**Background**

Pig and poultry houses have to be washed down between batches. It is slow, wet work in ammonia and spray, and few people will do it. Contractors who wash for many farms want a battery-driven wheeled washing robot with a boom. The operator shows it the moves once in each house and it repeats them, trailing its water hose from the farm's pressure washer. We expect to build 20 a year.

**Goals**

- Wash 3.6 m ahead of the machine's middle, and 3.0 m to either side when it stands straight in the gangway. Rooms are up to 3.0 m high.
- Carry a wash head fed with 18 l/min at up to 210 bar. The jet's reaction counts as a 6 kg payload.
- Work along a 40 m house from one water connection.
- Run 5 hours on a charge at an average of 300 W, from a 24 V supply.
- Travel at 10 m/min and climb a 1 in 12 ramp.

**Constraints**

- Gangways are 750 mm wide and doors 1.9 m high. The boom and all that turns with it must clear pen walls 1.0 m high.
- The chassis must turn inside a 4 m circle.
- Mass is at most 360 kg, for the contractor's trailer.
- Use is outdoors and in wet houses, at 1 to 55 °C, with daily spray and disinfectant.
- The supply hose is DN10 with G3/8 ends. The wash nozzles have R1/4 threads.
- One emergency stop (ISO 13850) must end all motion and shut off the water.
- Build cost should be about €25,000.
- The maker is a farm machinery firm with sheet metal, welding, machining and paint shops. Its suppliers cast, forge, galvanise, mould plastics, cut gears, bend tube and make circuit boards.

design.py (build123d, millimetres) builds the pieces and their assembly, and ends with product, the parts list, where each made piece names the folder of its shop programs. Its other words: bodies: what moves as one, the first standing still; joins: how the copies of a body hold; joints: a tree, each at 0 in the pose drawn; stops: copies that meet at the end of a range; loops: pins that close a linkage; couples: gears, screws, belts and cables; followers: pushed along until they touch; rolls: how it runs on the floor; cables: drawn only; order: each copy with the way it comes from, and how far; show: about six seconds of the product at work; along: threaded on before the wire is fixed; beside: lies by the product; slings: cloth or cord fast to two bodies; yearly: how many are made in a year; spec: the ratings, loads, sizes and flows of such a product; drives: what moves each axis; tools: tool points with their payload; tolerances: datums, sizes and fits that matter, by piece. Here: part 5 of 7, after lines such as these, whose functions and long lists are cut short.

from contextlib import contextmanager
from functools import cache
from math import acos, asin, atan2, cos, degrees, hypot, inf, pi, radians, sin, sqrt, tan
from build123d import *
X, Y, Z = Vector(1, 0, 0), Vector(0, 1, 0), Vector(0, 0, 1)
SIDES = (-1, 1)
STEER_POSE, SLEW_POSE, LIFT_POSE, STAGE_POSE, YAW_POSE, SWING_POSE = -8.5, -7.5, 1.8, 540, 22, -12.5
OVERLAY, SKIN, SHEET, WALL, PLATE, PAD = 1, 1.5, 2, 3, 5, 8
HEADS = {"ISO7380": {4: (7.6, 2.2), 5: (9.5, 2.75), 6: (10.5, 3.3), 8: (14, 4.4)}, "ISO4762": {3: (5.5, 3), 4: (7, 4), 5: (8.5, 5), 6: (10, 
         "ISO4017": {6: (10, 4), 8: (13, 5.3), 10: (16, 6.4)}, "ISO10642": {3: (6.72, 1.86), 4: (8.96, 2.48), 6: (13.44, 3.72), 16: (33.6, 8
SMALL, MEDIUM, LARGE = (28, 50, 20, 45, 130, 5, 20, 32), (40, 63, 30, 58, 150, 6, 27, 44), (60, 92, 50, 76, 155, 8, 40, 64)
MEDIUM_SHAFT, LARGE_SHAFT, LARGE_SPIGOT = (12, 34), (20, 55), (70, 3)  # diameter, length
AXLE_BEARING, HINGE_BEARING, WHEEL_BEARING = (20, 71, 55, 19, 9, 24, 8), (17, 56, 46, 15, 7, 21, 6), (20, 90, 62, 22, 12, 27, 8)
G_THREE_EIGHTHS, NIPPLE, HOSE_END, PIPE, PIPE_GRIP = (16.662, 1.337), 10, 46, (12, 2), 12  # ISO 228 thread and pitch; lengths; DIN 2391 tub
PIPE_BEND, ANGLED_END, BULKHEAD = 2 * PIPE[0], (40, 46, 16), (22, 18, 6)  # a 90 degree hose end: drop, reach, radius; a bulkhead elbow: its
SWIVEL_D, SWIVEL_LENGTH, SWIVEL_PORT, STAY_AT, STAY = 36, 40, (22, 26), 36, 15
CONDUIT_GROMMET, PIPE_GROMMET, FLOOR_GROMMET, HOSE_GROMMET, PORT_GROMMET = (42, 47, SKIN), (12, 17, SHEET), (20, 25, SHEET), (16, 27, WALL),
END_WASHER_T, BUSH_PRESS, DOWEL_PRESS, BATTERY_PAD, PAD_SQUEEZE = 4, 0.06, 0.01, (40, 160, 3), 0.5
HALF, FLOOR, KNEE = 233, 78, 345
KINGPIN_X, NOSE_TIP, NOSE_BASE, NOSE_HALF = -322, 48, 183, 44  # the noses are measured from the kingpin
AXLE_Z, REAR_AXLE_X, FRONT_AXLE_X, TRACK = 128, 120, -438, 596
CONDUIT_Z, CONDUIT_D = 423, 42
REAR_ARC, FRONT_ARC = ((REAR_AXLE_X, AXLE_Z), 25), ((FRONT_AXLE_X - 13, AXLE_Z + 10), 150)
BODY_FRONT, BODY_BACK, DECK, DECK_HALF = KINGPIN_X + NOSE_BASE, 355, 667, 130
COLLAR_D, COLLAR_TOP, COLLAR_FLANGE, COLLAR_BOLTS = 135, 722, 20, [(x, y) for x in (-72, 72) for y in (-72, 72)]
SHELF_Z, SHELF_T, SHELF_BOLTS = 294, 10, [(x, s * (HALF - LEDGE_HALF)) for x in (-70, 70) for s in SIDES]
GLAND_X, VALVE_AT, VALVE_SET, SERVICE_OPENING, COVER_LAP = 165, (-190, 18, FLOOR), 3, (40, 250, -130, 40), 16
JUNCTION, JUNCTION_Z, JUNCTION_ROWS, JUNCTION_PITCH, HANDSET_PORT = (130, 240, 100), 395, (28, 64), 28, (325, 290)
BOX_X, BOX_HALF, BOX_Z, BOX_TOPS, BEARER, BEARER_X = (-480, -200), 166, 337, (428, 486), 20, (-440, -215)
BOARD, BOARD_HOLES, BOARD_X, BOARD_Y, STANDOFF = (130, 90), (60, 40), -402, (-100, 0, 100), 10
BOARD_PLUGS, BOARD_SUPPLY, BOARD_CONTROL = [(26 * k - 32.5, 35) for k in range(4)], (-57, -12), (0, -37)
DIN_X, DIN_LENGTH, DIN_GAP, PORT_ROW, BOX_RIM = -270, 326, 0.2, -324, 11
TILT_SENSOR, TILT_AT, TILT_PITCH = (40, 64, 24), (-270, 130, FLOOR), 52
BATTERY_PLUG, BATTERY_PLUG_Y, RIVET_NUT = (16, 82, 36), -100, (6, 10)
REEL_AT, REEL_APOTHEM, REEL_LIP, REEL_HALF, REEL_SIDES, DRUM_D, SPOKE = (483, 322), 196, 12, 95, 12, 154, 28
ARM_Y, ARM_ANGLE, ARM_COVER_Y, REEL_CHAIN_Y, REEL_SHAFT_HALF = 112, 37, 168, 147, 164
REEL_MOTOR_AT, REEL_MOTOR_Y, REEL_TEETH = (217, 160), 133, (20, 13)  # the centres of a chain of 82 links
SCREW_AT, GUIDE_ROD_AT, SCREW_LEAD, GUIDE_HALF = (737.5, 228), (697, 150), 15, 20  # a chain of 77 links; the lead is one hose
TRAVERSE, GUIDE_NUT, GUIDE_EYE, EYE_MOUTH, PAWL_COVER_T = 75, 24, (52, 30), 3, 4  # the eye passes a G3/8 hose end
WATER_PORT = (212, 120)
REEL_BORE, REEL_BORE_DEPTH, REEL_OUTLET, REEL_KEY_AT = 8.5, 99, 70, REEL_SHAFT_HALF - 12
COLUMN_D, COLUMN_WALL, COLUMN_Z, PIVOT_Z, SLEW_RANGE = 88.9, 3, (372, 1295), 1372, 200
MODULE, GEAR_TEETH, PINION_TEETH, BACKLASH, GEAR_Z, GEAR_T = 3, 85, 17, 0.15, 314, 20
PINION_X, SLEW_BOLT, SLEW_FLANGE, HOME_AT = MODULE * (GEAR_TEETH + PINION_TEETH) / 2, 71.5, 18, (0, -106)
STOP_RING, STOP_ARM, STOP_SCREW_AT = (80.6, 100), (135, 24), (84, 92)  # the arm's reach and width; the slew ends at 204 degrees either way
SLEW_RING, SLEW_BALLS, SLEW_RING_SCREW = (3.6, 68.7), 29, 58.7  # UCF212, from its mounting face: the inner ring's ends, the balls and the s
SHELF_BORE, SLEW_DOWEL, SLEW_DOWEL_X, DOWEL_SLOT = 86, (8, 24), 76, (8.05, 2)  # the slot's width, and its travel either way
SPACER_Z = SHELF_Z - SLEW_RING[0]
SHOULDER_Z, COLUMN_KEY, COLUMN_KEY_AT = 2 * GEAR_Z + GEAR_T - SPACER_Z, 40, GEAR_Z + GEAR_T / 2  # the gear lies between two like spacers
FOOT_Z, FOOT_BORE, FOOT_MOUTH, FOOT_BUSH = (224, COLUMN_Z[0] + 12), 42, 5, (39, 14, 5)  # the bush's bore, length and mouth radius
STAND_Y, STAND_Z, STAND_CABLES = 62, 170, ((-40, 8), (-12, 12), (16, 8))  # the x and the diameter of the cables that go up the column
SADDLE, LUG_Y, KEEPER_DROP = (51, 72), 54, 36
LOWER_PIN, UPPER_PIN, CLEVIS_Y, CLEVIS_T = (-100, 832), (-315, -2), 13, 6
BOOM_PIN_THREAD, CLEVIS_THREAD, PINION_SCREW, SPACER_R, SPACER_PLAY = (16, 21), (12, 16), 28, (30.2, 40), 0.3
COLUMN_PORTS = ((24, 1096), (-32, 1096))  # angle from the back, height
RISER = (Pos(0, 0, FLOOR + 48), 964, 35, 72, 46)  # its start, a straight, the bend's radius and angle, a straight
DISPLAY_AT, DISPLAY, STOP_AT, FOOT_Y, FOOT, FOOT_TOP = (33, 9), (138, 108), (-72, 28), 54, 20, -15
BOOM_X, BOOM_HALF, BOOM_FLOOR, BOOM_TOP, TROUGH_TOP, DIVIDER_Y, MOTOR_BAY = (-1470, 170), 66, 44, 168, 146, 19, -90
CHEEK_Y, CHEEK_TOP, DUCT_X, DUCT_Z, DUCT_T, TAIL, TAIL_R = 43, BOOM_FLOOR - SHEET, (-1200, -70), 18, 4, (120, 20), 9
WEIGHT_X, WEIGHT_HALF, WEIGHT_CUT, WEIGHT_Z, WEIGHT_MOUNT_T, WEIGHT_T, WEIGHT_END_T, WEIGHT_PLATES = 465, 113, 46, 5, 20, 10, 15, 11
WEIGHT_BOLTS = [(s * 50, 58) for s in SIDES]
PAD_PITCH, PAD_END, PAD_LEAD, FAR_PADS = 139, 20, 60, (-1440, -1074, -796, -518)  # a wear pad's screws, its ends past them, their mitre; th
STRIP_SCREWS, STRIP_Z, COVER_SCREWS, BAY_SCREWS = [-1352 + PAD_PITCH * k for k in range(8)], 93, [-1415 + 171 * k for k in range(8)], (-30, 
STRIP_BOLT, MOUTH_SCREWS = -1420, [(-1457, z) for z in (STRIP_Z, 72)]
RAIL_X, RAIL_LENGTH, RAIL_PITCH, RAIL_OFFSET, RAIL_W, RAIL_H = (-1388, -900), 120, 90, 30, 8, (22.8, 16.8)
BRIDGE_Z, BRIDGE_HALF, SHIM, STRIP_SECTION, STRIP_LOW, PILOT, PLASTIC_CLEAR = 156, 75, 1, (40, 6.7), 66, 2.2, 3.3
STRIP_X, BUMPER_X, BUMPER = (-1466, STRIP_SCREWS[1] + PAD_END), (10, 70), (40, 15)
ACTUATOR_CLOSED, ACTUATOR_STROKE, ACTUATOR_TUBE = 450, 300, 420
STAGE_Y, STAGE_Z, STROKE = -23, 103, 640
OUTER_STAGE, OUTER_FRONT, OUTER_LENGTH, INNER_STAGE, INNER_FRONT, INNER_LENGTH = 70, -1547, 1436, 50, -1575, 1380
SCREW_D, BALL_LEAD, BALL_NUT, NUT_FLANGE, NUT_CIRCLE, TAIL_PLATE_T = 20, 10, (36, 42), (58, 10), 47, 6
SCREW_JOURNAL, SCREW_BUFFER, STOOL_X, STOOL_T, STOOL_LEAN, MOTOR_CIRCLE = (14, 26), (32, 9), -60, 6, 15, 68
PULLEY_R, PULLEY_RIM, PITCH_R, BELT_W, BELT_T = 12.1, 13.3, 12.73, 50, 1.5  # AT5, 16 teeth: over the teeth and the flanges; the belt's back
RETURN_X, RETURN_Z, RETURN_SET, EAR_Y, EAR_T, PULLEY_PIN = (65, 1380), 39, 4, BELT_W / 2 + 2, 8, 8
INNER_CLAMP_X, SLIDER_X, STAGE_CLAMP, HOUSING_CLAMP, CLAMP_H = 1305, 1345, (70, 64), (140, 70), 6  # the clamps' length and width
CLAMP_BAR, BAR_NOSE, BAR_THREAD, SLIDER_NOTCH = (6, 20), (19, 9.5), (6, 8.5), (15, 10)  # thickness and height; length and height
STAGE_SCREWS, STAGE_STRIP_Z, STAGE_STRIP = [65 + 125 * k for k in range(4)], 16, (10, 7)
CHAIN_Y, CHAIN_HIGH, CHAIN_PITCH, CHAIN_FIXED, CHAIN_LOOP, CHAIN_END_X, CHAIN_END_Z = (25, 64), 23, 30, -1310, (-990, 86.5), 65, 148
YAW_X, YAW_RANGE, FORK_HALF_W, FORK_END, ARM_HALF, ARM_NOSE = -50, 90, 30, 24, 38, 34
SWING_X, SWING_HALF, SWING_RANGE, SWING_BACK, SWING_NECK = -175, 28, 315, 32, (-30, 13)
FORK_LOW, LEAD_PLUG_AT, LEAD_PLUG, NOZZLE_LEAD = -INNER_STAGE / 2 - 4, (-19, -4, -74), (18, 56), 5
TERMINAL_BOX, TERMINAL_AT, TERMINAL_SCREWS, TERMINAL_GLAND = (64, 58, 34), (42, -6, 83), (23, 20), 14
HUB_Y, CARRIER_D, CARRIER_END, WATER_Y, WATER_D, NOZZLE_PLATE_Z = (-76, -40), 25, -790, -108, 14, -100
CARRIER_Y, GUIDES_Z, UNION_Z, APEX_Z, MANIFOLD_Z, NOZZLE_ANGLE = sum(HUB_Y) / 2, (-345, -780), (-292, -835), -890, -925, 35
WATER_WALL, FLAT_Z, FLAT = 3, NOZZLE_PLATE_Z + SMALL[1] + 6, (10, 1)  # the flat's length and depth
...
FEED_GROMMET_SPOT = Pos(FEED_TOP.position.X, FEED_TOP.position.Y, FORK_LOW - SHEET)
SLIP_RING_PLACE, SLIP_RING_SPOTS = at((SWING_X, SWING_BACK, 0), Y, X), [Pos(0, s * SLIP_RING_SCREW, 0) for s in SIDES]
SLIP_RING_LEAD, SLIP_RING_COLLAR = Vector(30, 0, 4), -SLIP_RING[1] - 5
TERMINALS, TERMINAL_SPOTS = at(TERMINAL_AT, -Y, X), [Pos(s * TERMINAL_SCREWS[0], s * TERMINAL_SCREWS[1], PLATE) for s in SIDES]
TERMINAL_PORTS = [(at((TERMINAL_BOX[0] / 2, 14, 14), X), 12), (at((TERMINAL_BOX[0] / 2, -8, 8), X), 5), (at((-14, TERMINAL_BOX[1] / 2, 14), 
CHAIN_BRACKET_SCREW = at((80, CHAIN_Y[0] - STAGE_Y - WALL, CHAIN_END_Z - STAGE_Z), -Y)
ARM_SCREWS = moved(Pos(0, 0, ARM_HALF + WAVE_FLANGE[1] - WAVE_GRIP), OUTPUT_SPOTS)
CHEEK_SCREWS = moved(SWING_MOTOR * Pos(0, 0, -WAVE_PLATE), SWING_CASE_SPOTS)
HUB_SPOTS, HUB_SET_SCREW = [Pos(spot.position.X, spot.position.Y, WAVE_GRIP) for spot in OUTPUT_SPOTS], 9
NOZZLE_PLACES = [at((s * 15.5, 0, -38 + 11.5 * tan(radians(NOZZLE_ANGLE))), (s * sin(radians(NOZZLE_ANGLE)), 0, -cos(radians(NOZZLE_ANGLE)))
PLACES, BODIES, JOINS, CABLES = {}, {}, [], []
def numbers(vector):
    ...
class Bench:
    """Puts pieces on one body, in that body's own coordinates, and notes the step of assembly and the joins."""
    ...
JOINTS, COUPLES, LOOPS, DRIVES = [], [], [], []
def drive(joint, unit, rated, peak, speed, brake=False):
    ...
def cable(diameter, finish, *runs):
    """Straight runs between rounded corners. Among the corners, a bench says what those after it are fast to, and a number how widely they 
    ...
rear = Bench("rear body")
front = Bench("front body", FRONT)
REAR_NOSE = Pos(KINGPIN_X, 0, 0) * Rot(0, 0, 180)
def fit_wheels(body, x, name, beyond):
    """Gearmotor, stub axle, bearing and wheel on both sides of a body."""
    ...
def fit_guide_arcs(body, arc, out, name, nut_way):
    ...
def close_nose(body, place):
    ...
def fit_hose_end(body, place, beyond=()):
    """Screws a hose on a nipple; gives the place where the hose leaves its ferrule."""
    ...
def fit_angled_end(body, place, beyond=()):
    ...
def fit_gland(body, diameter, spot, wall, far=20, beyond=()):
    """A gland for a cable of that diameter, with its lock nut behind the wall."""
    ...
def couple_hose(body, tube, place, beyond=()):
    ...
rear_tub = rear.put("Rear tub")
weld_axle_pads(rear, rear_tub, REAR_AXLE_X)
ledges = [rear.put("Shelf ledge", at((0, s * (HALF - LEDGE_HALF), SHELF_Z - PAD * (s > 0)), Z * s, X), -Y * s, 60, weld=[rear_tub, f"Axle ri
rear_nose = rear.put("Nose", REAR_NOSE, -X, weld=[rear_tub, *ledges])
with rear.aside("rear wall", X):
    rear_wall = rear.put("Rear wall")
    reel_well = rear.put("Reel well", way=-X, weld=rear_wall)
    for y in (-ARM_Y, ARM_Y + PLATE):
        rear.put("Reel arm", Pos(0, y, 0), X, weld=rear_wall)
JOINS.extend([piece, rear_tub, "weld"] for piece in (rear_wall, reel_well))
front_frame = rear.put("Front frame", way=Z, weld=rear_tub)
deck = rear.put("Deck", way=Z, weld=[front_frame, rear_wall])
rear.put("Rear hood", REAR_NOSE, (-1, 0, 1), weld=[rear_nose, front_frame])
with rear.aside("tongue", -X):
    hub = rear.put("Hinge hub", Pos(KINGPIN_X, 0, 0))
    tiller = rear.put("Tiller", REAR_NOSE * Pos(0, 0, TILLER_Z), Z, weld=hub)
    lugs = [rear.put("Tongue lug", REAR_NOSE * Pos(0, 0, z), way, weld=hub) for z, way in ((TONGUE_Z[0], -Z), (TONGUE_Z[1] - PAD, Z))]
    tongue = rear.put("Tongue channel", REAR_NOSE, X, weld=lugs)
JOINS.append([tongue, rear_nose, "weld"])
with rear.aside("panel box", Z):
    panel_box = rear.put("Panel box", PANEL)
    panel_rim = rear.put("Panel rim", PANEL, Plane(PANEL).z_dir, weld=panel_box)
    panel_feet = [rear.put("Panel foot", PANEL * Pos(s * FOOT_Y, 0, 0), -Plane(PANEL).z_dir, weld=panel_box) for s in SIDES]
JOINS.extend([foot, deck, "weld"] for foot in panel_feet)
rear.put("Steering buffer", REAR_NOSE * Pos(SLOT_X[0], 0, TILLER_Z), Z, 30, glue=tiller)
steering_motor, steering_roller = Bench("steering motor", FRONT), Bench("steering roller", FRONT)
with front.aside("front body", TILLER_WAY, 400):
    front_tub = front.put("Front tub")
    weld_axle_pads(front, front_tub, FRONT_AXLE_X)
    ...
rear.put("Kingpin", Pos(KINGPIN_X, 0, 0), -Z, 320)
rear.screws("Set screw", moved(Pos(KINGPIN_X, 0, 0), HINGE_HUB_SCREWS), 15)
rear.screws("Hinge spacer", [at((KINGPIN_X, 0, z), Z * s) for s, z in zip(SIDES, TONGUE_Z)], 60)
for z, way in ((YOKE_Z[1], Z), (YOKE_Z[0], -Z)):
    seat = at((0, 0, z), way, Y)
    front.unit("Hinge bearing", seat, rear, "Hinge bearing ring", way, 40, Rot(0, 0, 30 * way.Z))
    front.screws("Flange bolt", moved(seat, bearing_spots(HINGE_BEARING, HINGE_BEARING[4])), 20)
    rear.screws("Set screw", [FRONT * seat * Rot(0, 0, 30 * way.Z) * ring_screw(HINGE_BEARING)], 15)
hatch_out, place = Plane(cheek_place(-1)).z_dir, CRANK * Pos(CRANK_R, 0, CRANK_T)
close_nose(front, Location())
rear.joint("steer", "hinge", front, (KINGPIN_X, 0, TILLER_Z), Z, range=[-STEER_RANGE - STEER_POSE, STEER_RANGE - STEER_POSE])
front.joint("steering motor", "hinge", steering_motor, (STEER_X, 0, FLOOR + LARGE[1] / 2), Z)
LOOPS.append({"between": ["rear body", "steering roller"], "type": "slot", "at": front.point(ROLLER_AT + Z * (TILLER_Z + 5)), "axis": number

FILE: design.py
# Inside the rear body
rear.screws("Hose grommet", [at((BODY_BACK, *WATER_PORT), X)])
rear.screws("Handset socket", [HANDSET_SOCKET])
rear.screws("Button nut", [HANDSET_SOCKET * at((0, 0, -WALL), -Z)], 20, [-X * 60, Z * 90, Y * 150])
rear.screws("Handset plug", [HANDSET_SOCKET])
with rear.aside("water inlet", [Z * 130, X * 200, Z * 180, -Y * 400]):
    rear.put("Water valve", VALVE)
    outlet = rear.put("Tube coupling", VALVE_PIPE[0], X, 20)
    valve_pipe = rear.put("Valve pipe", VALVE_PIPE[0], X, 20, crimp=outlet)
    valve_hose = fit_hose_end(rear, VALVE * VALVE_INLET)
rear.bolts("Plate screw", moved(Pos(0, 0, 5), VALVE_SPOTS), 5 + WALL, 130, [X * 230, Z * 240, -Y * 400])
fit_guide_arcs(rear, REAR_ARC, 0, "rear", lambda out: [-out * 10, Z * 310, out * 100])
fit_wheels(rear, REAR_AXLE_X, "rear", lambda out: [Z * 330, out * 350])

# The reel's drive goes in before the shelf covers it
reel, reel_motor, traverse_screw, traverse = (Bench(name) for name in ("reel", "reel motor", "traverse screw", "traverse"))
with rear.aside("reel drive", [Z * 10, -Y * 125, -X * 40, Z * 290, -Y * 400]):
    rear.put("Reel motor bracket")
    reel_unit = rear.unit("Reel gearmotor", REEL_MOTOR, reel_motor, "Reel gearmotor output", -Y)
    rear.screws("Gearmotor screw", moved(REEL_MOTOR, motor_spots(MEDIUM, MEDIUM[1])), 80)
    place = axis_place(REEL_MOTOR_AT, REEL_CHAIN_Y, Y, 180)
    motor_sprocket = reel_motor.put("Motor sprocket", place, Y, 60)
    reel_motor.screws("Set screw", [place * hub_screw(MEDIUM_SHAFT[0], 12)], 15)
rear.screws("Washer", REEL_BRACKET_SPOTS, 20)
rear.screws("Keeper bolt", moved(Pos(0, 0, -1.6), REEL_BRACKET_SPOTS), 20)
with rear.aside("cable stand", [Z * 10, -X * 20, Z * 290, -Y * 400]):
    rear.put("Cable stand")
    for spot, (x, diameter) in zip(STAND_SPOTS, STAND_CABLES):
        fit_gland(rear, diameter, spot, SHEET)
rear.bolts("Strap screw", STAND_FEET, WALL + SHEET, nut_way=[-X * 100, Z * 200, X * 100, Z * 100, -Y * 400])

# Slew drive and column
COLUMN = Rot(0, 0, SLEW_POSE)
column = Bench("column", COLUMN)
with rear.aside("column swivel", [X * 16, Z * 330, -Y * 400]):
    column_swivel = rear.unit("Column swivel", Pos(0, 0, FLOOR), column, "Column swivel rotor", None)
    inlet = rear.put("Tube coupling", VALVE_PIPE[1], -X, 20)
JOINS.append([valve_pipe, inlet, "crimp"])
rear.bolts("Plate screw", moved(Pos(0, 0, 5), COLUMN_SWIVEL_SPOTS), 5 + WALL, 330, [-Y * 400])
slew_motor = Bench("slew motor")
pinion_turn = -SLEW_POSE * GEAR_TEETH / PINION_TEETH
with rear.aside("slew drive", [X * 18, Z * 175, -Y * 520]):
    shelf = rear.put("Slew shelf")
    with rear.aside("slew bearing", -Z, 60):
        slew_bearing = rear.unit("Slew bearing", SLEW_SEAT, column, "Slew bearing ring", None, turn=Rot(0, 0, -36))
        dowels = [rear.put("Slew dowel", spot * Pos(0, 0, SHELF_T - SLEW_DOWEL[1]), Z, 30, press=slew_bearing[0]) for spot in SLEW_DOWELS]
    JOINS.append([dowels[1], shelf, "press"])
    rear.bolts("Slew bearing bolt", moved(Pos(0, 0, SHELF_Z + SHELF_T), SLEW_BEARING_SPOTS), SHELF_T + SLEW_FLANGE, 60, nut_way=[-Z * 40])
    slew_unit = rear.unit("Turning gearmotor", SLEW_MOTOR, slew_motor, "Turning gearmotor output", -Z, turn=Rot(0, 0, 90 - pinion_turn))
    rear.screws("Large gearmotor screw", moved(SLEW_MOTOR, motor_spots(LARGE, LARGE[1])), 110)
    place = Pos(PINION_X, 0, GEAR_Z) * Rot(0, 0, pinion_turn)
    pinion = slew_motor.put("Slew pinion", place, Z, 60)
    slew_motor.screws("Set screw", [place * hub_screw(LARGE_SHAFT[0], PINION_SCREW)], 15)
    rear.screws("Proximity switch", [at((*HOME_AT, SHELF_Z), -Z)])
    slew_stops = rear.screws("Stop screw", SLEW_STOPS)
rear.screws("Short bolt", [Pos(x, y, SHELF_Z + SHELF_T) for x, y in SHELF_BOLTS])
column.put("Gear spacer", Pos(0, 0, SPACER_Z), [Z * 100, -Y * 400])
stop_ring = Bench("stop ring")
ring = stop_ring.put("Stop ring", Pos(0, 0, SHELF_Z + SHELF_T), [Z * 80, -Y * 450])
with column.aside("slew gear", [Z * 60, X * 40, Vector(60, -450)]):
    gear = column.put("Slew gear", Pos(0, 0, GEAR_Z))
    dog, = column.screws("Stop screw", [Pos(0, 0, GEAR_Z) * HOME_DOG])
column.put("Gear spacer", Pos(0, 0, GEAR_Z + GEAR_T), [Z * 60, -Y * 400])
rear.put("Collar", way=[-Z * 130, X * 50, -Y * 400])
for x, y in COLLAR_BOLTS:
    rear.put("Washer", Pos(x, y, DECK + WALL), Z, 20)
    rear.screws("Collar bolt", [Pos(x, y, DECK + WALL + 1.6)], 45)
    rear.put("Washer", at((x, y, DECK - COLLAR_FLANGE), -Z), -Z, 30)
    rear.put("Lock nut M8", at((x, y, DECK - COLLAR_FLANGE - 1.6), -Z), -Z, 30)
rear.put("Junction box", way=[-X * 10, Z * 10, -Y * 400])
rear.bolts("Strap screw", moved(Pos(SKIN, 0, 0), [spot * at((0, 0, 0), -Z) for spot in JUNCTION_SPOTS]), SKIN + 4, nut_way=[-Y * 400])
with column.aside("column", Z, 620):
    tube = column.put("Column tube")
    riser = column.put("Riser", way=[-Plane(RISER_PORT).z_dir * 33, -Z * 800], weld=tube)
    foot = column.put("Column foot", way=-Z, far=280, weld=tube)
    saddle = column.put("Saddle", way=Z, weld=tube)
    for s in SIDES:
        column.put("Saddle gusset", Rot(0, 0, 90 - 90 * s), Y * s, weld=[tube, saddle])
        column.put("Pivot lug", Pos(0, LUG_Y + PAD if s > 0 else -LUG_Y, PIVOT_Z), Z, weld=saddle)
        column.put("Column lug", Pos(0, CLEVIS_HALF if s > 0 else -CLEVIS_Y, 0), -X, weld=tube)
    column.put("Column key", Pos(0, 0, COLUMN_KEY_AT), X, 30)
    column.put("Foot bush", at((0, 0, FOOT_Z[0]), -Z), -Z, 130, press=foot)
    column.screws("Port grommet", [at(column_port(angle, z, COLUMN_D / 2 - PORT_GROMMET[2]), (*polar(1, angle), 0)) for angle, z in COLUMN_PORTS])
JOINS.append([riser, column_swivel[1], "crimp"])  # here and on all water tubes, cutting rings that can be undone
riser_hose = couple_hose(column, riser, pipe_end(*RISER))
rear_ring_screw = SLEW_SEAT * Rot(0, 0, -36) * at((35, 0, SLEW_RING_SCREW), X)
column.screws("Set screw", [COLUMN.inverse() * rear_ring_screw], 15)
rear.joint("slew", "hinge", column, (0, 0, DECK), Z, range=[-SLEW_RANGE - SLEW_POSE, SLEW_RANGE - SLEW_POSE])
rear.joint("slew motor", "hinge", slew_motor, (PINION_X, 0, SHELF_Z - 30), Z)
COUPLES.append({"follows": "slew motor", "drive": "slew", "ratio": -GEAR_TEETH / PINION_TEETH, "between": [pinion, gear]})
stop_angle = degrees(atan2(*STOP_SCREW_AT) - asin((HEADS["ISO4762"][8][0] + STOP_ARM[1]) / 2 / hypot(*STOP_SCREW_AT)))

rear.joint("stop ring", "hinge", stop_ring, (0, 0, SHELF_Z + SHELF_T + PAD / 2), Z, range=[round(s * stop_angle, 2) for s in SIDES])
FOLLOWERS = [{"joint": "stop ring", "between": [ring, dog], "pushed": True}]
STOPS = [{"joint": "stop ring", "at": round(-s * stop_angle, 2), "between": [ring, stop]} for s, stop in zip(SIDES, slew_stops)]
drive("slew", slew_unit, 300, 450, 15)

# Operator panel
panel_out = Plane(PANEL).z_dir
fit_gland(rear, 8, Pos(GLAND_X, 0, DECK + WALL), WALL, 60)
fit_gland(rear, 8, PANEL * at(PANEL_PORT, -Z), SKIN, 90)
rear.put("Panel seal", PANEL, panel_out, 30, glue=panel_rim)
with rear.aside("panel lid", panel_out):
    rear.put("Panel lid", PANEL)
    rear.put("Display", PANEL * Pos(*DISPLAY_AT), panel_out)
    rear.screws("Small nut", [PANEL * Pos(*DISPLAY_AT) * spot * at((0, 0, -SKIN), -Z) for spot in DISPLAY_STUDS], 50)
    rear.put("Stop button", PANEL * Pos(*STOP_AT), panel_out)
    rear.screws("Button nut", [PANEL * at((*STOP_AT, -SKIN), -Z)], 50)
rear.screws("Cover screw", moved(PANEL, LID_SPOTS))

# The boom and its telescope are built on the bench, then pinned on the column
BOOM = COLUMN * Pos(0, 0, PIVOT_Z) * Rot(0, LIFT_POSE, 0)
OUTER = BOOM * Pos(OUTER_FRONT - STAGE_POSE, STAGE_Y, STAGE_Z)
INNER = BOOM * Pos(INNER_FRONT - 2 * STAGE_POSE, STAGE_Y, STAGE_Z)
boom, outer, inner = Bench("boom", BOOM), Bench("middle stage", OUTER), Bench("inner stage", INNER)
ball_screw, return_pulleys = Bench("ball screw", BOOM * TELESCOPE_MOTOR), [Bench(f"{end} return pulley", OUTER) for end in ("front", "rear")]
with boom.aside("boom", Z):
    housing = boom.put("Boom housing")
    boom.put("Turn bracket", way=-Z, far=80, weld=housing)
    boom.put("Motor stool", way=X, far=260, weld=housing)
    bridges = [boom.put("Bridge", Pos(x, STAGE_Y, BRIDGE_Z + PLATE), [Y * 12, Z * 30], weld=housing) for x in RAIL_X]
    boom.put("Divider", way=Z, weld=[housing, *bridges])
    boom_end = boom.put("Boom end", way=X, weld=housing)
    boom.put("Chain rail", way=Y, weld=housing)
    duct = boom.put("Duct", way=-Z, weld=housing)
    for s in SIDES:
        boom.put("Boom lug", Pos(0, CLEVIS_HALF if s > 0 else -CLEVIS_Y, 0), -Z, weld=duct)
    cheeks = [boom.put("Cheek", Pos(0, CHEEK_Y + PLATE if s > 0 else -CHEEK_Y, 0), Y * s, weld=housing) for s in SIDES]
    boss = boom.put("Pivot boss", at((0, 0, 0), Y), Y, weld=cheeks)
    tail = boom.put("Tail tube", Pos(0, 0, CHEEK_TOP + TAIL[1] / 2), Z, weld=[boom_end, *cheeks])
    for s in SIDES:
        boom.put("Tail gusset", Pos(0, s * 27 + PLATE / 2, 0), Z, weld=[tail, boom_end])
    boom.put("Weight mount", Pos(WEIGHT_X, 0, 0), X, weld=cheeks)
    for s in SIDES:
        boom.put("Pivot bush", at((0, s * BOSS_HALF, 0), Y * s), Y * s, 40, press=boss)
    boom.put("Bulkhead elbow", WATER_TURN, -Z, 40)
    boom.put("Bulkhead nut", WATER_TURN * Pos(0, 0, -BULKHEAD[2]), [Z * 20, Y * 80])
    chain_hose, duct_hose = fit_angled_end(boom, WATER_TURN, [Z * 160]), fit_hose_end(boom, WATER_TURN * BULKHEAD_NIPPLE)
    linings = [("Wear pad", PAD_INSERTS, Pos(x + PAD_PITCH, DIVIDER_Y, 0) * Rot(0, 0, 180)) for x in reversed(FAR_PADS)]
    for piece, shim, inserts, x in [("Wear pad", "Pad shim", PAD_INSERTS, x) for x in reversed(NEAR_PADS)] + [("Wear strip", "Strip shim", STRIP_INSERTS, 0)]:
        boom.put(shim, Pos(x, -BOOM_HALF, 0), -X, 1200)
        linings.append((piece, inserts, Pos(x, SHIM - BOOM_HALF, 0)))
    for k, (piece, inserts, place) in enumerate(linings, 1):
        with boom.aside(f"side lining {k}", -X, 1200):
            plastic = boom.put(piece, place)
            for d, spot in inserts:
                boom.put(f"Insert M{d}", place * spot, Plane(place * spot).z_dir, 15, press=plastic)
    boom.screws("Strip bolt", boom_side_spots([STRIP_BOLT], STRIP_Z, -BOOM_HALF - SHEET))
    boom.screws("Strip screw", boom_side_spots(STRIP_SCREWS, STRIP_Z, -BOOM_HALF - SHEET))
    boom.screws("Low screw", boom_side_spots(FAR_PAD_SCREWS, STRIP_Z, DIVIDER_Y + SHEET), 80)
    boom.screws("Plastic screw", MOUTH_SPOTS)
    for x, y in reversed(RAIL_PLACES):
        for piece, z in (("Rail shim", BOOM_FLOOR), ("Slide rail", BOOM_FLOOR + SHIM)):
            boom.put(piece, Pos(x, y, z), -X, x - BOOM_X[0] + RAIL_LENGTH)
    boom.screws("Plastic screw", rail_spots(BOOM_FLOOR - SHEET, -Z), 15)
    boom.screws("Floor grommet", [MOTOR_PORT])
    telescope_unit = boom.unit("Telescope gearmotor", TELESCOPE_MOTOR, ball_screw, "Telescope gearmotor output", STOOL_WAY)
    boom.screws("Flange screw", moved(TELESCOPE_MOTOR * Pos(0, 0, -STOOL_T), sorted(TELESCOPE_SPOTS, key=lambda spot: spot.position.X)), 20, [STOOL_WAY * 120])
    with outer.aside("stages", -X, 1450):
        middle_stage = outer.put("Middle stage")
        tail_end = at((OUTER_LENGTH, 0, 0), X, Z)
        outer.put("Tail plate", tail_end, X, 30, weld=middle_stage)
        for x in RETURN_X:
            for s in SIDES:
                outer.put("Pulley ear", Pos(x, s * (EAR_Y + EAR_T / 2), OUTER_STAGE / 2), Z, 30, weld=middle_stage)
        with inner.aside("inner stage", -X, 1000):
            inner_stage = inner.put("Inner stage")
            fork = inner.put("Wrist fork", way=-X, weld=inner_stage)
            yaw_bracket = inner.put("Yaw bracket", way=Z, weld=fork)
            inner.put("Chain bracket", way=Y, weld=yaw_bracket)
            inner.put("Terminal plate", way=Z, weld=yaw_bracket)
            inner.put("Wrist stay", way=-Z, weld=fork)
            outer.put("Mouth liner", way=X, far=900)
            for s in SIDES:
                outer.put("Stage strip", Pos(0, s * (OUTER_STAGE / 2 - SHEET - STAGE_STRIP[1] / 2), STAGE_STRIP_Z), Y * s, 30)
            for place in moved(CLAMP_SEAT, BAR_PLACES):
                inner.put("Clamp bar", place, Plane(place).y_dir, 30)
                inner.bolts("Sunk screw", moved(place, BAR_BOLTS), CLAMP_BAR[0] + SHEET, nut_way=[X * 120])
            inner.put("Stage clamp", CLAMP_SEAT, Z, 30)
            inner.screws("Clamp screw", moved(CLAMP_SEAT * Pos(0, 0, CLAMP_H), STAGE_CLAMP_SPOTS))
            inner.put("Tail slider", Pos(SLIDER_X, 0, 0), X, 60)
            inner.bolts("Stage screw", moved(Pos(SLIDER_X, 0, 0), SLIDER_SPOTS), 4 + SHEET, nut_way=[X * 50])
        outer.screws("Plastic screw", LINER_SPOTS + STAGE_STRIP_SPOTS)
        returning = []
        for s, x, wheel in zip(SIDES, RETURN_X, return_pulleys):
            place = at((x, 0, RETURN_Z), Y)
            returning.append(wheel.put("Return pulley", place, Z, 50))
            outer.put("Pulley pin", place, Y, 60)
            outer.screws("Tension screw", [at((x + s * EAR_END, k * (EAR_Y + EAR_T / 2), RETURN_Z), X * s) for k in SIDES])
        outer.put("Stage bumper", way=-Z, far=30)
        outer.screws("Bumper screw", moved(Pos(0, 0, -BUMPER[1]), BUMPER_SPOTS))
        with ball_screw.aside("ball screw", Z, 220):
            ball_unit = ball_screw.unit("Ball screw", Location(), outer, "Ball nut", None, turn=Pos(0, 0, NUT_HOME - STAGE_POSE))
            end_stops = [ball_screw.put("End stop", Pos(0, 0, z), way, 50, press=ball_unit[0]) for z, way in ((SCREW_ROOT - SCREW_BUFFER[1], Z), (SCREW_TIP, -Z))]
            ball_screw.screws("Wheel washer", [at((0, 0, SCREW_TIP), -Z)])
            ball_screw.screws("Wheel bolt with thread lock", [at((0, 0, SCREW_TIP - END_WASHER_T), -Z)])
        outer.screws("Flange screw", moved(tail_end * Pos(0, 0, NUT_FLANGE[1]), NUT_SPOTS))
    ball_screw.put("Coupling pin", at((-15, 0, COUPLING_PIN_Z), X), X, 80, press=[telescope_unit[1], ball_unit[0]])
    # The upper rails go in once the rear pulley has passed their bridges
    for s, (x, y) in zip(SIDES, RAIL_PLACES[2:]):
        for piece, z in (("Rail shim", BRIDGE_Z - SHIM), ("Upper rail", BRIDGE_Z - SHIM - RAIL_H[1])):
            boom.put(piece, Pos(x, y, z), [-X * 170, -Y * s * RAIL_OFFSET, Z * 100])
    boom.screws("Sunk screw", rail_spots(BRIDGE_Z + PLATE, Z, RAIL_X[1:]))
    # The belt is laid under the stage clamp on the bench, and goes in with the inner stage; it is listed here, where its ends are led round the pulleys
    return_belt = outer.put("Return belt", at((RETURN_X[0], 0, RETURN_Z), Y), "threaded")
    boom.put("Housing clamp", at((RAIL_X[0], STAGE_Y, BRIDGE_Z), -Z, X), [-Z * 4, -X * 170, -Y * 100])
    boom.screws("Belt screw", moved(Pos(RAIL_X[0], STAGE_Y, BRIDGE_Z + PLATE), HOUSING_CLAMP_SPOTS))
    for s, (x, y) in zip(SIDES, RAIL_PLACES):
        for piece, z in (("Rail shim", BRIDGE_Z - CLAMP_H - SHIM), ("Mouth rail", BRIDGE_Z - SHIM - RAIL_H[1])):
            boom.put(piece, Pos(x, y, z), [-X * 170, Y * s * 100])
    boom.screws("Rail screw", rail_spots(BRIDGE_Z + PLATE, Z, RAIL_X[:1]))
    boom.put("Cable plug", BOOM_PLUG, -Z)
    boom.screws("Chain screw", [BOOM_PLUG * PLUG_SCREW], 60)
    boom.put("Boom cover", way=Z)
    boom.put("Motor cover", way=Z)
    boom.screws("Short cover screw", lip_spots(COVER_SCREWS + list(BAY_SCREWS), SHEET + OVERLAY) + SKIRT_SPOTS + COVER_TOP_SPOTS, 15)
column.put("Boom pin", at((0, 0, PIVOT_Z), Y), Y)
for s in SIDES:
    place = at((0, s * PIN_HALF, PIVOT_Z), Y * s, -Z)
    column.put("Keeper", place, Y * s, 30)
    column.screws("Short bolt", [place * Pos(0, 0, PLATE)])
    column.screws("Keeper bolt", [place * Pos(KEEPER_DROP, 0, PLATE)])

# The lift actuator closes a triangle between boom and column
upper, lower = Vector(boom.point((UPPER_PIN[0], 0, UPPER_PIN[1]))), Vector(column.point((LOWER_PIN[0], 0, LOWER_PIN[1])))
across, spread = Vector(column.way(Y)), (upper - lower).length
ACTUATOR = at(upper, upper - lower, across.cross(upper - lower))
case, ram = Bench("actuator case", ACTUATOR), Bench("actuator rod", ACTUATOR * Pos(0, 0, -spread))
with case.aside("actuator", (-1, 0, -0.25), 200):
    lift_unit = case.unit("Lift actuator", Location(), ram, "Lift actuator rod", None, turn=Pos(0, 0, -spread))
    case.put("Actuator cover", way=-X)
    case.screws("Cover screw", ACTUATOR_SCREWS)
for body, (x, z) in ((boom, UPPER_PIN), (column, LOWER_PIN)):
    body.put("Clevis pin", at((x, 0, z), Y), Y, 60)
    body.put("Pin washer", at((x, -CLEVIS_HALF - 0.3, z), -Y), -Y, 20)
    body.screws("Short flange bolt", [at((x, -CLEVIS_HALF - 1.9, z), -Y)], 20)
for k in range(WEIGHT_PLATES):
    boom.put("Weight plate", Pos(WEIGHT_X + WEIGHT_MOUNT_T + k * WEIGHT_T, 0, 0), X, 60)
boom.put("Weight end", Pos(WEIGHT_X + WEIGHT_MOUNT_T + WEIGHT_PLATES * WEIGHT_T, 0, 0), X, 60)
boom.screws("Weight screw", [at((WEIGHT_X + WEIGHT_MOUNT_T + WEIGHT_END_T + WEIGHT_PLATES * WEIGHT_T, y, z), X) for y, z in WEIGHT_BOLTS], 150)


def lift_angle(length):
    """At the pivot, between the actuator's two pins."""
    a, b = hypot(*UPPER_PIN), hypot(LOWER_PIN[0], PIVOT_Z - LOWER_PIN[1])
    return degrees(acos((a * a + b * b - length * length) / (2 * a * b)))


lengths = (ACTUATOR_CLOSED, ACTUATOR_CLOSED + ACTUATOR_STROKE)
column.joint("lift", "hinge", boom, (0, 0, PIVOT_Z), Y, range=[round(lift_angle(length) - lift_angle(spread), 2) for length in lengths])
boom.joint("actuator swing", "hinge", case, (UPPER_PIN[0], 0, UPPER_PIN[1]), Y)
case.joint("lift actuator", "slide", ram, (0, 0, -ACTUATOR_TUBE), -Z, range=[round(length - spread, 2) for length in lengths])
LOOPS.append({"between": ["actuator rod", "column"], "at": numbers(lower), "axis": numbers(across)})
drive("lift actuator", lift_unit, 4000, 6000, 14)
travel = [-STAGE_POSE, STROKE - STAGE_POSE]
boom.joint("telescope", "slide", outer, (-1200, STAGE_Y, STAGE_Z), -X, range=travel)
outer.joint("inner stage", "slide", inner, (300, 0, 0), -X, range=travel)
boom.joint("ball screw", "hinge", ball_screw, (STOOL_X + 20, STAGE_Y, STAGE_Z), X)
for x, wheel in zip(RETURN_X, return_pulleys):
    outer.joint(wheel.body, "hinge", wheel, (x, 0, RETURN_Z), Y)
COUPLES += [{"follows": "ball screw", "drive": "telescope", "ratio": 360 / BALL_LEAD, "between": ball_unit, "unit": True},
            {"follows": "inner stage", "drive": "telescope", "ratio": 1, "cable": True},
            {"follows": "front return pulley", "drive": "inner stage", "ratio": degrees(1 / PITCH_R), "cable": True},
            {"follows": "rear return pulley", "drive": "front return pulley", "between": returning[::-1], "belt": return_belt}]
STOPS += [{"joint": "telescope", "at": end, "between": [ball_unit[1], stop]} for end, stop in zip(travel, end_stops)]
drive("telescope", telescope_unit, 2400, 3000, 75, True)

# Wrist and lance
WRIST = INNER * Pos(YAW_X, 0, 0) * Rot(0, 0, YAW_POSE)
LANCE = WRIST * Pos(SWING_X, 0, 0) * Rot(0, SWING_POSE, 0)
wrist, lance, nozzle = Bench("wrist", WRIST), Bench("lance", LANCE), Bench("nozzle head", LANCE * Pos(0, WATER_Y, 0))
yaw_unit = inner.unit("Wrist gearmotor", YAW_MOTOR, wrist, "Wrist gearmotor output", Z, turn=Rot(0, 0, YAW_POSE))
inner.screws("Case screw", YAW_SCREWS, 100)
inner.put("Terminal box", TERMINALS, -Y, 80)
inner.screws("Cover screw", moved(TERMINALS, TERMINAL_SPOTS), 50)
with wrist.aside("wrist arm", [-Z * 5, -X * 200]):
    wrist.put("Wrist arm")
    swing_unit = wrist.unit("Swing gearmotor", Location(), lance, "Swing gearmotor output", Y, turn=wrist.frame.inverse() * LANCE * Pos(-SWING_X, 0, 0) * SWING_MOTOR)
    wrist.screws("Case screw", CHEEK_SCREWS)
wrist.screws("Output screw", ARM_SCREWS, 100)
HUB = at((0, HUB_Y[1], 0), -Y, X)
with lance.aside("lance", -Y):
    lance_hub = lance.put("Lance hub", HUB)
    carrier = lance.put("Carrier tube", Pos(0, CARRIER_Y, 0), -Z, weld=lance_hub)
    lance.put("Nozzle motor plate", way=-Z, far=720, weld=carrier)
    for z in GUIDES_Z:
        place = at((0, CARRIER_Y, z - 6), Z, -Y)
        lance.put("Lance guide", place, -Z, 480)
        lance.screws("Long set screw", [place * at((-CARRIER_D / 2 - 8, 0, LANCE_GUIDE_T / 2), -X)], 15)
    lance.put("Tube plug", at((0, CARRIER_Y, CARRIER_END), -Z), -Z, 20, press=carrier)
    nozzle_unit = lance.unit("Nozzle gearmotor", NOZZLE_MOTOR, nozzle, "Nozzle gearmotor output", -Y)
    lance.screws("Small gearmotor screw", moved(NOZZLE_MOTOR, motor_spots(SMALL, 0, -Z)), 70)
    drive_tube = nozzle.put("Drive tube", way=-Z, far=820)
    nozzle.screws("Long set screw", [at((FLAT[1] - WATER_D / 2 - 8, 0, FLAT_Z), -X)], 15)
    union = nozzle.put("Tube union", Pos(0, 0, UNION_Z[0]), [-Z * 22, -Y * 60], crimp=drive_tube)
    water_tube = nozzle.put("Water tube", way=-Z, far=520, crimp=union)
    union = nozzle.put("Tube union", Pos(0, 0, UNION_Z[1]), -Z, 40, crimp=water_tube)
    with nozzle.aside("nozzle head", -Z, 60):
        stem = nozzle.put("Nozzle stem")
        manifold = nozzle.put("Manifold", Pos(0, 0, MANIFOLD_Z), -Z, weld=stem)
        struts = [nozzle.put("Guard strut", Rot(0, 0, angle), (*polar(1, angle), 0), weld=stem) for angle in (60, 180, 300)]
        nozzle.put("Guard ring", way=-Z, weld=struts)
        nozzle.screws("Nozzle", moved(Pos(0, 0, MANIFOLD_Z), NOZZLE_PLACES), 15)
    JOINS.append([stem, union, "crimp"])
lance.screws("Output screw", moved(HUB, HUB_SPOTS), 100)
swivel = lance.unit("Lance swivel", Pos(0, WATER_Y, -22), nozzle, "Lance swivel rotor", Z, 80)
JOINS.append([swivel[1], drive_tube, "crimp"])
with lance.aside("swing pipe", Y, 160):
    swing_pipe = lance.put("Swing pipe", at((0, 0, 0), Y))
    wrist.unit("Slip ring", SLIP_RING_PLACE, lance, "Slip ring rotor", Y, 70)
    lance.screws("Set screw", [LANCE.inverse() * WRIST * SLIP_RING_PLACE * hub_screw(PIPE[0], SLIP_RING_COLLAR)], 15)
JOINS.append([swing_pipe, swivel[0], "crimp"])
wrist.screws("Board screw", moved(SLIP_RING_PLACE * Pos(0, 0, SHEET), SLIP_RING_SPOTS))
lance.screws("Long set screw", [HUB * at((0, PIPE[0] / 2 + 8, HUB_SET_SCREW), Y)])
wrist.screws("Rubber mount", [SWING_STAY], 20)
swivel = wrist.unit("Swing swivel", SWING_SWIVEL, lance, "Swing swivel rotor", Y, 40)
JOINS.append([swivel[1], swing_pipe, "crimp"])
wrist.screws("Cover screw", [SWING_SWIVEL * Pos(-STAY_AT, 0, 4)], 50)
inner.screws("Pipe grommet", [FEED_GROMMET_SPOT], 12)
with wrist.aside("yaw swivel", -Z, 100):
    yaw_swivel = wrist.unit("Yaw swivel", Location(), inner, "Yaw swivel rotor", None, turn=Rot(0, 0, FEED_ANGLE - YAW_POSE))
    wrist_pipe = wrist.put("Wrist pipe", way=-X, far=20, crimp=yaw_swivel[0])
    feed_pipe = inner.put("Feed pipe", way=(*polar(1, FEED_ANGLE), 0), far=20, crimp=yaw_swivel[1])
JOINS.append([wrist_pipe, swivel[0], "crimp"])
wrist.screws("Strap screw", moved(Pos(0, 0, -4), YAW_EAR_SPOTS), 80)
inner.put("Tube coupling", FEED_TOP, Z, 30, crimp=feed_pipe)
inner.screws("Lead plug", [at(Vector(LEAD_PLUG_AT) - Z * SHEET, -Z)])
inner.screws("Small gland nut", [at(LEAD_PLUG_AT, Z, Y)], 10, [-Y * 80])
cable_chain = boom.put("Cable chain", way="threaded")
for body, spot, grip, mouth in ((boom, CHAIN_SCREW, BOOM_HALF + SHEET - CHAIN_Y[1] + SKIN, [-X * 50, Z * 105, Y * 100]), (inner, CHAIN_BRACKET_SCREW, WALL + SKIN, [-X * 30, Y * 100])):
    body.put("Small nut", spot * at((0, 0, -grip), -Z), mouth)
    body.screws("Chain screw" if body is boom else "Cover screw", [spot], 15)
wrist_hose = fit_angled_end(inner, FEED_TOP * COUPLING_NIPPLE, [Y * 100])
inner.joint("wrist yaw", "hinge", wrist, (YAW_X, 0, 0), Z, range=[YAW_MIDDLE + s * YAW_RANGE - YAW_POSE for s in SIDES])
wrist.joint("lance swing", "hinge", lance, (SWING_X, 0, 0), Y, range=[SWING_MIDDLE + s * SWING_RANGE / 2 - SWING_POSE for s in SIDES])
lance.joint("nozzle turn", "hinge", nozzle, (0, WATER_Y, NOZZLE_PLATE_Z + 20), Z)
drive("wrist yaw", yaw_unit, 74, 110, 24, True)
drive("lance swing", swing_unit, 90, 135, 26, True)
drive("nozzle turn", nozzle_unit, 10, 20, 90)

with reel.aside("reel", (cos(radians(ARM_ANGLE)), 0, sin(radians(ARM_ANGLE))), 500):
    axis = axis_place(REEL_AT, 0, Y)
    reel_shaft = reel.put("Reel shaft", axis)
    REEL_ELBOW = axis * at((-10, 0, REEL_OUTLET), -X, -Z)
    flanges = [reel.put("Reel flange", axis_place(REEL_AT, -REEL_HALF, -Y), -Y, weld=reel_shaft)]
    drum = reel.put("Reel drum", axis, Y, 300, weld=flanges)
    reel.put("Hose elbow", REEL_ELBOW, -X, 90, weld=[reel_shaft, drum])
    reel.put("Reel flange", axis_place(REEL_AT, REEL_HALF, Y), Y, weld=[reel_shaft, drum])
    drum_hose = fit_hose_end(reel, REEL_ELBOW * ELBOW_NIPPLE)
reel_sprockets = []

for s in SIDES:
    seat = axis_place(REEL_AT, s * (ARM_Y + PLATE), Y * s, ARM_ANGLE + 90)
    rear.unit("Flange bearing", seat, reel, "Flange bearing ring", Y * s, 80)
    for spot in moved(seat, bearing_spots(AXLE_BEARING)):
        rear.put("Lock nut M8", spot * Pos(0, 0, -PLATE) * Rot(180, 0, 0), [(spot.position - seat.position) * 2, Y * s * 150])
        rear.screws("Arm bolt", [spot * Pos(0, 0, AXLE_BEARING[4])])
    reel.screws("Set screw", [seat * ring_screw(AXLE_BEARING)], 15)
    reel.put("Reel key", axis_place(REEL_AT, s * REEL_KEY_AT, Y), X, 20)
    place = axis_place(REEL_AT, s * REEL_CHAIN_Y, Y * s)
    reel_sprockets.append(reel.put("Reel sprocket", place, Y * s, 40))
    reel.screws("Set screw", [place * hub_screw(20, 12)], 15)
with rear.aside("hose guide", (cos(radians(90 - ARM_ANGLE)), 0, sin(radians(90 - ARM_ANGLE))), 40):
    axis = axis_place(SCREW_AT, 0, -Y)
    carriage = axis_place(SCREW_AT, GUIDE_HALF, -Y, GUIDE_ANGLE)
    screw_unit = traverse_screw.unit("Reversing screw", axis, traverse, "Reversing nut", None, turn=axis.inverse() * carriage * Pos(0, 0, GUIDE_HALF - GUIDE_NUT / 2))
    traverse.put("Hose guide", carriage, Y, 200)
    traverse.put("Pawl cover", carriage, -Plane(carriage).x_dir, 30)
    traverse.screws("Chain screw", moved(carriage * Pos(-PAWL_COVER_T, 0, 0), PAWL_SCREWS), 15)
    traverse.screws("Pawl bolt", [carriage * Pos(-PAWL_COVER_T, 0, 0) * PAWL_SPOT], 20)
    rear.put("Guide rod", axis_place(GUIDE_ROD_AT, 0, Y), Y, 260)
    for s in SIDES:
        seat = axis_place(SCREW_AT, s * ARM_Y, -Y * s, -ARM_ANGLE)
        rear.unit("Flange bearing", seat, traverse_screw, "Flange bearing ring", Y * s, 100)
        traverse_screw.screws("Set screw", [seat * ring_screw(AXLE_BEARING)], 15)
for s in SIDES:
    for spot in moved(axis_place(SCREW_AT, s * ARM_Y, -Y * s, -ARM_ANGLE), bearing_spots(AXLE_BEARING)):
        rear.screws("Washer", [spot * at((0, 0, -PLATE), -Z)], 20)
        rear.screws("Arm bolt", [spot * at((0, 0, -PLATE - 1.6), -Z)], 30)
        rear.put("Lock nut M8", spot * Pos(0, 0, AXLE_BEARING[4]), -Y * s, 20)
    rear.screws("Flange bolt", [axis_place(GUIDE_ROD_AT, s * (ARM_Y + PLATE), Y * s)])
traverse_screw.put("Hub key", axis * Pos(0, 0, REEL_KEY_AT), X, 20)
place = axis_place(SCREW_AT, -REEL_CHAIN_Y, -Y)
screw_sprocket = traverse_screw.put("Reel sprocket", place, -Y, 40)
traverse_screw.screws("Set screw", [place * hub_screw(20, 12)], 15)
toward = lambda other: degrees(atan2(other[1] - REEL_AT[1], other[0] - REEL_AT[0]))
reel_chain = rear.put("Reel chain", axis_place(REEL_AT, REEL_CHAIN_Y, Y, toward(REEL_MOTOR_AT)), "threaded")
guide_chain = rear.put("Guide chain", axis_place(REEL_AT, -REEL_CHAIN_Y, Y, toward(SCREW_AT)), "threaded")
rear.put("Left arm cover", way=-Y)
rear.put("Right arm cover", way=Y)
for s in SIDES:
    rear.bolts("Flange bolt", moved(Pos(SHEET, 0, 0), ARM_COVER_SPOTS[s]), SHEET + WALL, nut_way=[-X * 20, Z * 290, Y * s * 150])
rear.screws("Rubber mount", [SWIVEL_PLACE * STAY_SPOT], 20)
rear.unit("Reel swivel", SWIVEL_PLACE, reel, "Reel swivel rotor", Y, 60)
rear.screws("Cover screw", [SWIVEL_PLACE * Pos(-STAY_AT, 0, 4)], 50)
supply_hose = fit_hose_end(rear, SWIVEL_PLACE * SWIVEL_NIPPLE)
rear.joint("reel", "hinge", reel, (REEL_AT[0], ARM_Y + 14, REEL_AT[1]), Y)
rear.joint("reel motor", "hinge", reel_motor, (REEL_MOTOR_AT[0], REEL_MOTOR_Y - 20, REEL_MOTOR_AT[1]), Y)
rear.joint("traverse screw", "hinge", traverse_screw, (SCREW_AT[0], ARM_Y - 10, SCREW_AT[1]), Y)
rear.joint("traverse", "slide", traverse, (SCREW_AT[0], 0, SCREW_AT[1]), Y, range=[-TRAVERSE, TRAVERSE])
COUPLES += [{"follows": "reel motor", "drive": "reel", "between": [motor_sprocket, reel_sprockets[1]], "belt": reel_chain},
            {"follows": "traverse screw", "drive": "reel", "between": [screw_sprocket, reel_sprockets[0]], "belt": guide_chain},
            {"follows": "traverse", "drive": "traverse screw", "ratio": SCREW_LEAD / 360, "between": screw_unit[::-1], "unit": True}]
drive("reel", reel_unit, 30, 55, 115)

# The covers of the rear body come last
close_nose(rear, REAR_NOSE)
rear.put("Floor cover", way=-Z, far=40)
rear.screws("Short cover screw", FLOOR_COVER_SPOTS, 15)
rear.put("Rear cover", way=[X * 3, Z * 300])
rear.screws("Cover screw", moved(Pos(OVERLAY, 0, 0), BACK_COVER_SPOTS), 15)
for s, piece in zip(SIDES, ("Left cover", "Right cover")):
    rear.put(piece, way=[Y * s * 8, Z * 200, Y * s * 200])
    rear.screws("Cover screw", slope_spots(s, FRONT_SCREWS + BACK_SCREWS + DECK_SCREWS, WALL + SKIN) + wall_spots(SKIRT_SCREWS, SKIN, [s]), 15)


def tail(place, size, along=0, up=0):
    """At a gearmotor's end cap."""
    return (place * Pos(*motor_tail(size)) * Pos(along, 0, up)).position


def terminal(unit, side, y=0):
    """On the front or rear shoulder of a unit on the DIN rail."""
    width, length, height = RAIL_UNITS[unit.split("-")[0]]
    return Vector(DIN_X + side * 0.39 * length, RAIL_Y[unit] + y, BOX_Z + 0.65 * height)


def on_board(k, x, y):
    return Vector(BOARD_X + x, BOARD_Y[k] + y, BOX_Z - SKIN + STANDOFF + 1.6)


def down_to(end, z):
    return Vector(end.X, end.Y, z), end


def jumper(diameter, finish, a, b, z):
    """A lead that leaves and arrives from above, and crosses at that height."""
    cable(diameter, finish, front, *down_to(a, z)[::-1], *down_to(b, z))


def through_chain(y):
    """Corners along the cable chain: its loop travels with the middle stage, its upper run with the inner one."""
    line, corners = chain_line(), []
    for along in (0, 150, *range(300, 620, 28), *range(640, int(line.length) - 60, 90), line.length):
        p = line.position_at(along / line.length)
        body = boom if along < 200 else outer if along < 1100 else inner
        corners += [body, (body.frame.inverse() * BOOM * Pos(p.X, y, p.Y)).position]
    return corners


# Batteries, main fuse and battery plug
lead = lambda k, plus, y: (terminal_place(k, plus) * Pos(y, 0, 11)).position
pole = lambda plus, y: (PLUG_PLACE * Pos(BATTERY_PLUG[0] / 2, y, 18 * plus - 9)).position
port, plug_end = [spot.position for spot, diameter in BOX_PORTS], BATTERY_PLUG[1] / 2
cable(8, BLACK_WIRE, front, lead(0, 0, 27), lead(0, 0, 66) - X * 3, lead(1, 1, 66) + X * 3, lead(1, 1, 27))
cable(8, RED_WIRE, front, lead(0, 1, 42), lead(0, 1, 74), (-560, -26, 352), (-590, -195, 392), pole(1, -95), pole(1, -plug_end))
cable(8, BLACK_WIRE, front, lead(1, 0, 27), lead(1, 0, 56), (-585, -44, 335), (-595, -178, 350), pole(0, -78), pole(0, -plug_end))
cable(8, RED_WIRE, front, pole(1, plug_end), pole(1, 110), port[2] - X * 70, port[2] + X * 45, *down_to(terminal("Main switch-1", -1, -6), 432))
cable(8, BLACK_WIRE, front, pole(0, plug_end), pole(0, 70), port[1] - X * 55, port[1] + X * 30, *down_to(terminal("Minus block-1", -1), 416))

# On the DIN rail: the motor rail through both contactors, the precharge across the last, the logic rail, and the coils
for diameter, finish, a, b, z in (
        (6, RED_WIRE, ("Main switch-1", 1, -6), ("Contactor-2", 1, -10), 412), (6, RED_WIRE, ("Contactor-2", -1, -8), ("Contactor-1", 1, -6), 436),
        (4, RED_WIRE, ("Contactor-1", 1, -1), ("Precharge relay-1", 1), 405), (4, RED_WIRE, ("Precharge relay-1", -1), ("Contactor-1", -1, 2), 405),
        (6, RED_WIRE, ("Main switch-1", 1, 8), ("Logic fuse-1", 1), 462), (6, RED_WIRE, ("Main switch-1", -1, 8), ("Charge fuse-1", 1), 436),
        (3, RED_WIRE, ("Logic fuse-1", -1, -2), ("Controller-1", -1, 42), 404), (3, RED_WIRE, ("Logic fuse-1", -1, 2), ("Safety relay-1", -1, 4), 404),
        (3, BLACK_WIRE, ("Minus block-1", 1, 6), ("Controller-1", 1, -40), 423), (3, BLACK_WIRE, ("Minus block-1", 1, 1), ("Safety relay-1", 1, -8), 427),
        (5, GREY_WIRE, ("Safety relay-1", -1, -7), ("Controller-1", -1, 30), 416), (4, GREY_WIRE, ("Contactor-2", -1, 13), ("Precharge relay-1", -1, -6), 424),
        (4, GREY_WIRE, ("Safety relay-1", 1, 3), ("Delay relay-1", 1), 414), (4, GREY_WIRE, ("Delay relay-1", -1), ("Contactor-1", -1, 15), 414),
        (4, GREY_WIRE, ("Safety relay-1", 1, 8), ("Contactor-2", 1, 13), 420)):
    jumper(diameter, finish, terminal(*a), terminal(*b), z)
for k in range(3):
    jumper(5, RED_WIRE, terminal("Contactor-1", -1, 7 * k - 13 + 8 * (k // 2)), on_board(k, *BOARD_SUPPLY), 420 - 6 * k)
    jumper(5, BLACK_WIRE, terminal("Minus block-1", -1, 6 * k - 6) - X * 4, on_board(k, BOARD_SUPPLY[0], BOARD_SUPPLY[1] - 9.52), 392 + 17 * k)
    jumper(6, GREY_WIRE, terminal("Controller-1", -1, 10 * k - 10), on_board(k, *BOARD_CONTROL), 426 + 8 * k)
for finish, y, end, z in ((RED_WIRE, 5, terminal("Charge fuse-1", -1), 420), (BLACK_WIRE, -5, terminal("Minus block-1", 1, -5), 455)):
    start = CHARGE_PORT.position + Vector(16, y, 0)
    cable(5, finish, front, start, start + X * 40, *down_to(end, z))

# The front body's motors: inside the box the power cores go to a board, and the encoder and brake cores to the controller
for s, inlet in zip(SIDES, (port[0], port[3])):
    end = tail(wheel_motor_place(FRONT_AXLE_X, s), MEDIUM)
    cable(7, BLACK_WIRE, front, end, end - X * 32, end + Vector(-32, 0, 90), (-545, s * 165, 335), inlet - X * 60, inlet + X * 45, *down_to(on_board(0, *BOARD_PLUGS[2 + (s > 0)]), 412))
    cable(4, GREY_WIRE, front, inlet + X * 8, inlet + X * 70, *down_to(terminal("Controller-1", -1, 5 * s - 24), 440))
end, inlet = tail(STEER_MOTOR, LARGE, -12, -35), port[4]
cable(7, BLACK_WIRE, front, end, end + Z * 50, inlet - Z * 50, inlet + Z * 95, *down_to(on_board(0, *BOARD_PLUGS[1]), 430))
jumper(4, GREY_WIRE, inlet + Z * 15, terminal("Controller-1", -1, -39), 424)
for k, end, y in ((5, Vector(MARKER_AT) + Z * 30, -46), (6, Vector(TILT_AT) + Z * (TILT_SENSOR[2] + 12), 49)):
    cable(BOX_PORTS[k][1], BLACK_WIRE, front, end, end + Z * 40, port[k] - Z * 45, port[k] + Z * 110, *down_to(terminal("Controller-1", -1, y), 446))

# The conduit over the hinge holds a loom from each board, the controller's signal loom, and the safety relay's cable
through_conduit = lambda y, z: [(-70, y, CONDUIT_Z + z), rear, (KINGPIN_X + 55, y, CONDUIT_Z + z)]
cable(CONDUIT_D, GREY_WIRE, front, (BOX_X[1] - 8, 0, CONDUIT_Z), 500, *through_conduit(0, 0), (KINGPIN_X + 118, 0, CONDUIT_Z))
for diameter, start, top, y, z, entry in ((8, on_board(0, *BOARD_PLUGS[0]), 438, -6.5, -6.5, (0, 0)), (11, on_board(1, *BOARD_PLUGS[2]), 470, 6.5, -6.5, (1, 0)),
                                          (11, on_board(2, *BOARD_PLUGS[2]), 478, 6.5, 6.5, (1, 1)), (12, terminal("Controller-1", -1, 20) - X * 6, 468, -6.5, 6.5, (0, 1))):
    end = gland_point(*entry)
    cable(diameter, BLACK_WIRE, front, *down_to(start, top)[::-1], (-266, y - 12 * (diameter > 11), 452 + z), (-226, y, CONDUIT_Z + z), *through_conduit(y, z),
          (-175, y, CONDUIT_Z + z), (-70, end.Y, end.Z), end)
cable(6, GREY_WIRE, front, *down_to(terminal("Safety relay-1", -1, 8), 440)[::-1], (-250, 18, 436), (-226, 14.5, CONDUIT_Z), *through_conduit(14.5, 0),
      (-175, 14.5, CONDUIT_Z), (-120, 0, 478), (-45, -56, 478), (45, -56, 478), gland_point(2, 1, 30), gland_point(2, 1))
for k in (1, 2):  # each loom gathers its board's other motor leads
    for plug in (0, 1, 3):
        start, loom = on_board(k, *BOARD_PLUGS[plug]), on_board(k, *BOARD_PLUGS[2])
        cable(5, BLACK_WIRE, front, start, start + Z * 22, loom + Z * 52, loom + Z * 66)


def from_junction(column, row, out):
    return rear, gland_point(column, row), gland_point(column, row, out)


# The rear body, from the junction box down through the shelf's windows
for s, start in zip(SIDES, ((*from_junction(2, 0, 30), (80, -42, 365)), (*from_junction(5, 1, 40), (70, 125, 470)))):
    end = tail(wheel_motor_place(REAR_AXLE_X, s), MEDIUM)
    cable(7, BLACK_WIRE, *start, (-45, s * 190, 355), (-45, s * 190, 270), (-108, s * 212, 235), end - X * 38, end)
cable(7, BLACK_WIRE, *from_junction(6, 1, 30), (80, 140, 459), (45, 136, 440), (45, 136, 245), *down_to(tail(REEL_MOTOR, MEDIUM, -12) + Z * 26, 205))
cable(7, BLACK_WIRE, *from_junction(7, 0, 24), (86, 150, 423), *down_to(tail(SLEW_MOTOR, LARGE, -12, -35), 380))
cable(5, BLACK_WIRE, *from_junction(4, 1, 50), (60, 70, 459), (-140, 70, 459), (-140, 45, 260), *down_to(VALVE.position + Z * 100, 225))
cable(4, BLACK_WIRE, *from_junction(3, 0, 22), (88, -14, 380), (0, -150, 352), (0, -150, 228), *down_to(Vector(*HOME_AT, SHELF_Z - 37.5), 228))
on_panel = lambda x, y, z: (PANEL * Pos(x, y, z)).position
cable(8, GREY_WIRE, *from_junction(3, 1, 35), (75, -14, 540), (GLAND_X, 0, 590), (GLAND_X, 0, DECK + 45), on_panel(*PANEL_PORT) - panel_out * 65, on_panel(*PANEL_PORT[:2], -34))
cable(4, BLACK_WIRE, rear, on_panel(0, 0, -34), on_panel(0, 0, -64), on_panel(*STOP_AT, -64), on_panel(*STOP_AT, -44))
on_socket = lambda y, z: (HANDSET_SOCKET * Pos(0, y, z)).position
cable(6, BLACK_WIRE, *from_junction(7, 1, 20), (90, 160, 459), on_socket(-110, -50), on_socket(0, -50), on_socket(0, -16))

HANDSET = Pos(*HANDSET_AT) * Rot(0, 0, 10)
handset = rear.put("Handset", HANDSET, Z)
cable(6, BLACK_WIRE, rear, on_socket(36, 32), 150, on_socket(HANDSET_PORT[1] - 3.2, 32), (HANDSET_PORT[0], 480, 3.2), (-260, 900, 3.2), (-420, 1500, 3.2), (-610, 1950, 3.2), (-660, 2180, 3.2),
      (HANDSET * Pos(0, -90, 18)).position, (HANDSET * Pos(0, -54, 18)).position)


def up_the_column(start, k, angle, straight=15):
    """From the junction box down through the shelf, through a gland of the cable stand, and into the foot beside the riser.
    These are robot cables for a twist of 360 degrees a metre; the slew gives them 230, between the foot and the column's ports."""
    (x, diameter), (u, v) = STAND_CABLES[k], polar(12.8, angle)
    return *start, 3.2 * diameter, (x, 145, 345), (x, 145, STAND_Z), (x, STAND_Y - straight, STAND_Z), (u, v, STAND_Z), (u, v, FOOT_Z[1] + 40), column


# The leads of the lift actuator and the telescope motor plug into their units. A spiral wrap guards the first from the column to the actuator
(grey_angle, port_z), (black_angle, _) = COLUMN_PORTS
wrapped = [50, (84, -30, 1332), (-74, 34, 1332), 150, (-80, 34, 1105), (-170, 50, 1045), case, (-66, 20, -275), (-66, 0, -225)]
cable(8, BLACK_WIRE, *up_the_column((*from_junction(4, 0, 40), (70, 60, 385), (16, 145, 385)), 2, 35), column_port(black_angle + 20, 900, 20), 26,
      column_port(black_angle, port_z, 13), column_port(black_angle, port_z, 82), *wrapped, (-66, 0, -194))
cable(14, BLACK_WIRE, column, column_port(black_angle, port_z + 26, 82), *wrapped, (-66, 0, -196))
end = (TELESCOPE_MOTOR * Pos(0, -35, 202)).position
cable(8, GREY_WIRE, *up_the_column((*from_junction(5, 0, 50), (-40, 145, 423)), 0, 165), column_port(110, 640, 28), column_port(grey_angle + 25, 900, 30), 25,
      column_port(grey_angle, port_z - 5.5, 18), column_port(grey_angle, port_z - 5.5, 66), 150, (165, 42, 1042), (264, 40, 1122), (228, 30, 1245),
      boom, MOTOR_PORT.position - Z * 62, 30, MOTOR_PORT.position + Z * 6, end + Y * 33, end)


def from_terminals(k, out):
    """Out of one of the terminal box's glands."""
    return [(TERMINALS * TERMINAL_PORTS[k][0] * Pos(0, 0, TERMINAL_GLAND + far)).position for far in (0, out)]


# Wrist: through the duct and the cable chain, and round a service loop to the terminal box
ends = [BOOM_PLUG.position - X * s * PLUG_HALF for s in SIDES]
cable(12, GREY_WIRE, *up_the_column((*from_junction(6, 0, 42), (-12, 145, 423)), 1, 105, 7), column_port(grey_angle + 35, 780, 15), 37,
      column_port(grey_angle, port_z + 5, 13), column_port(grey_angle, port_z + 5, 72), 150, (162, 54, 1056), (248, 52, 1126), (214, 24, 1260),
      boom, 38, ends[0] + X * 30, ends[0])
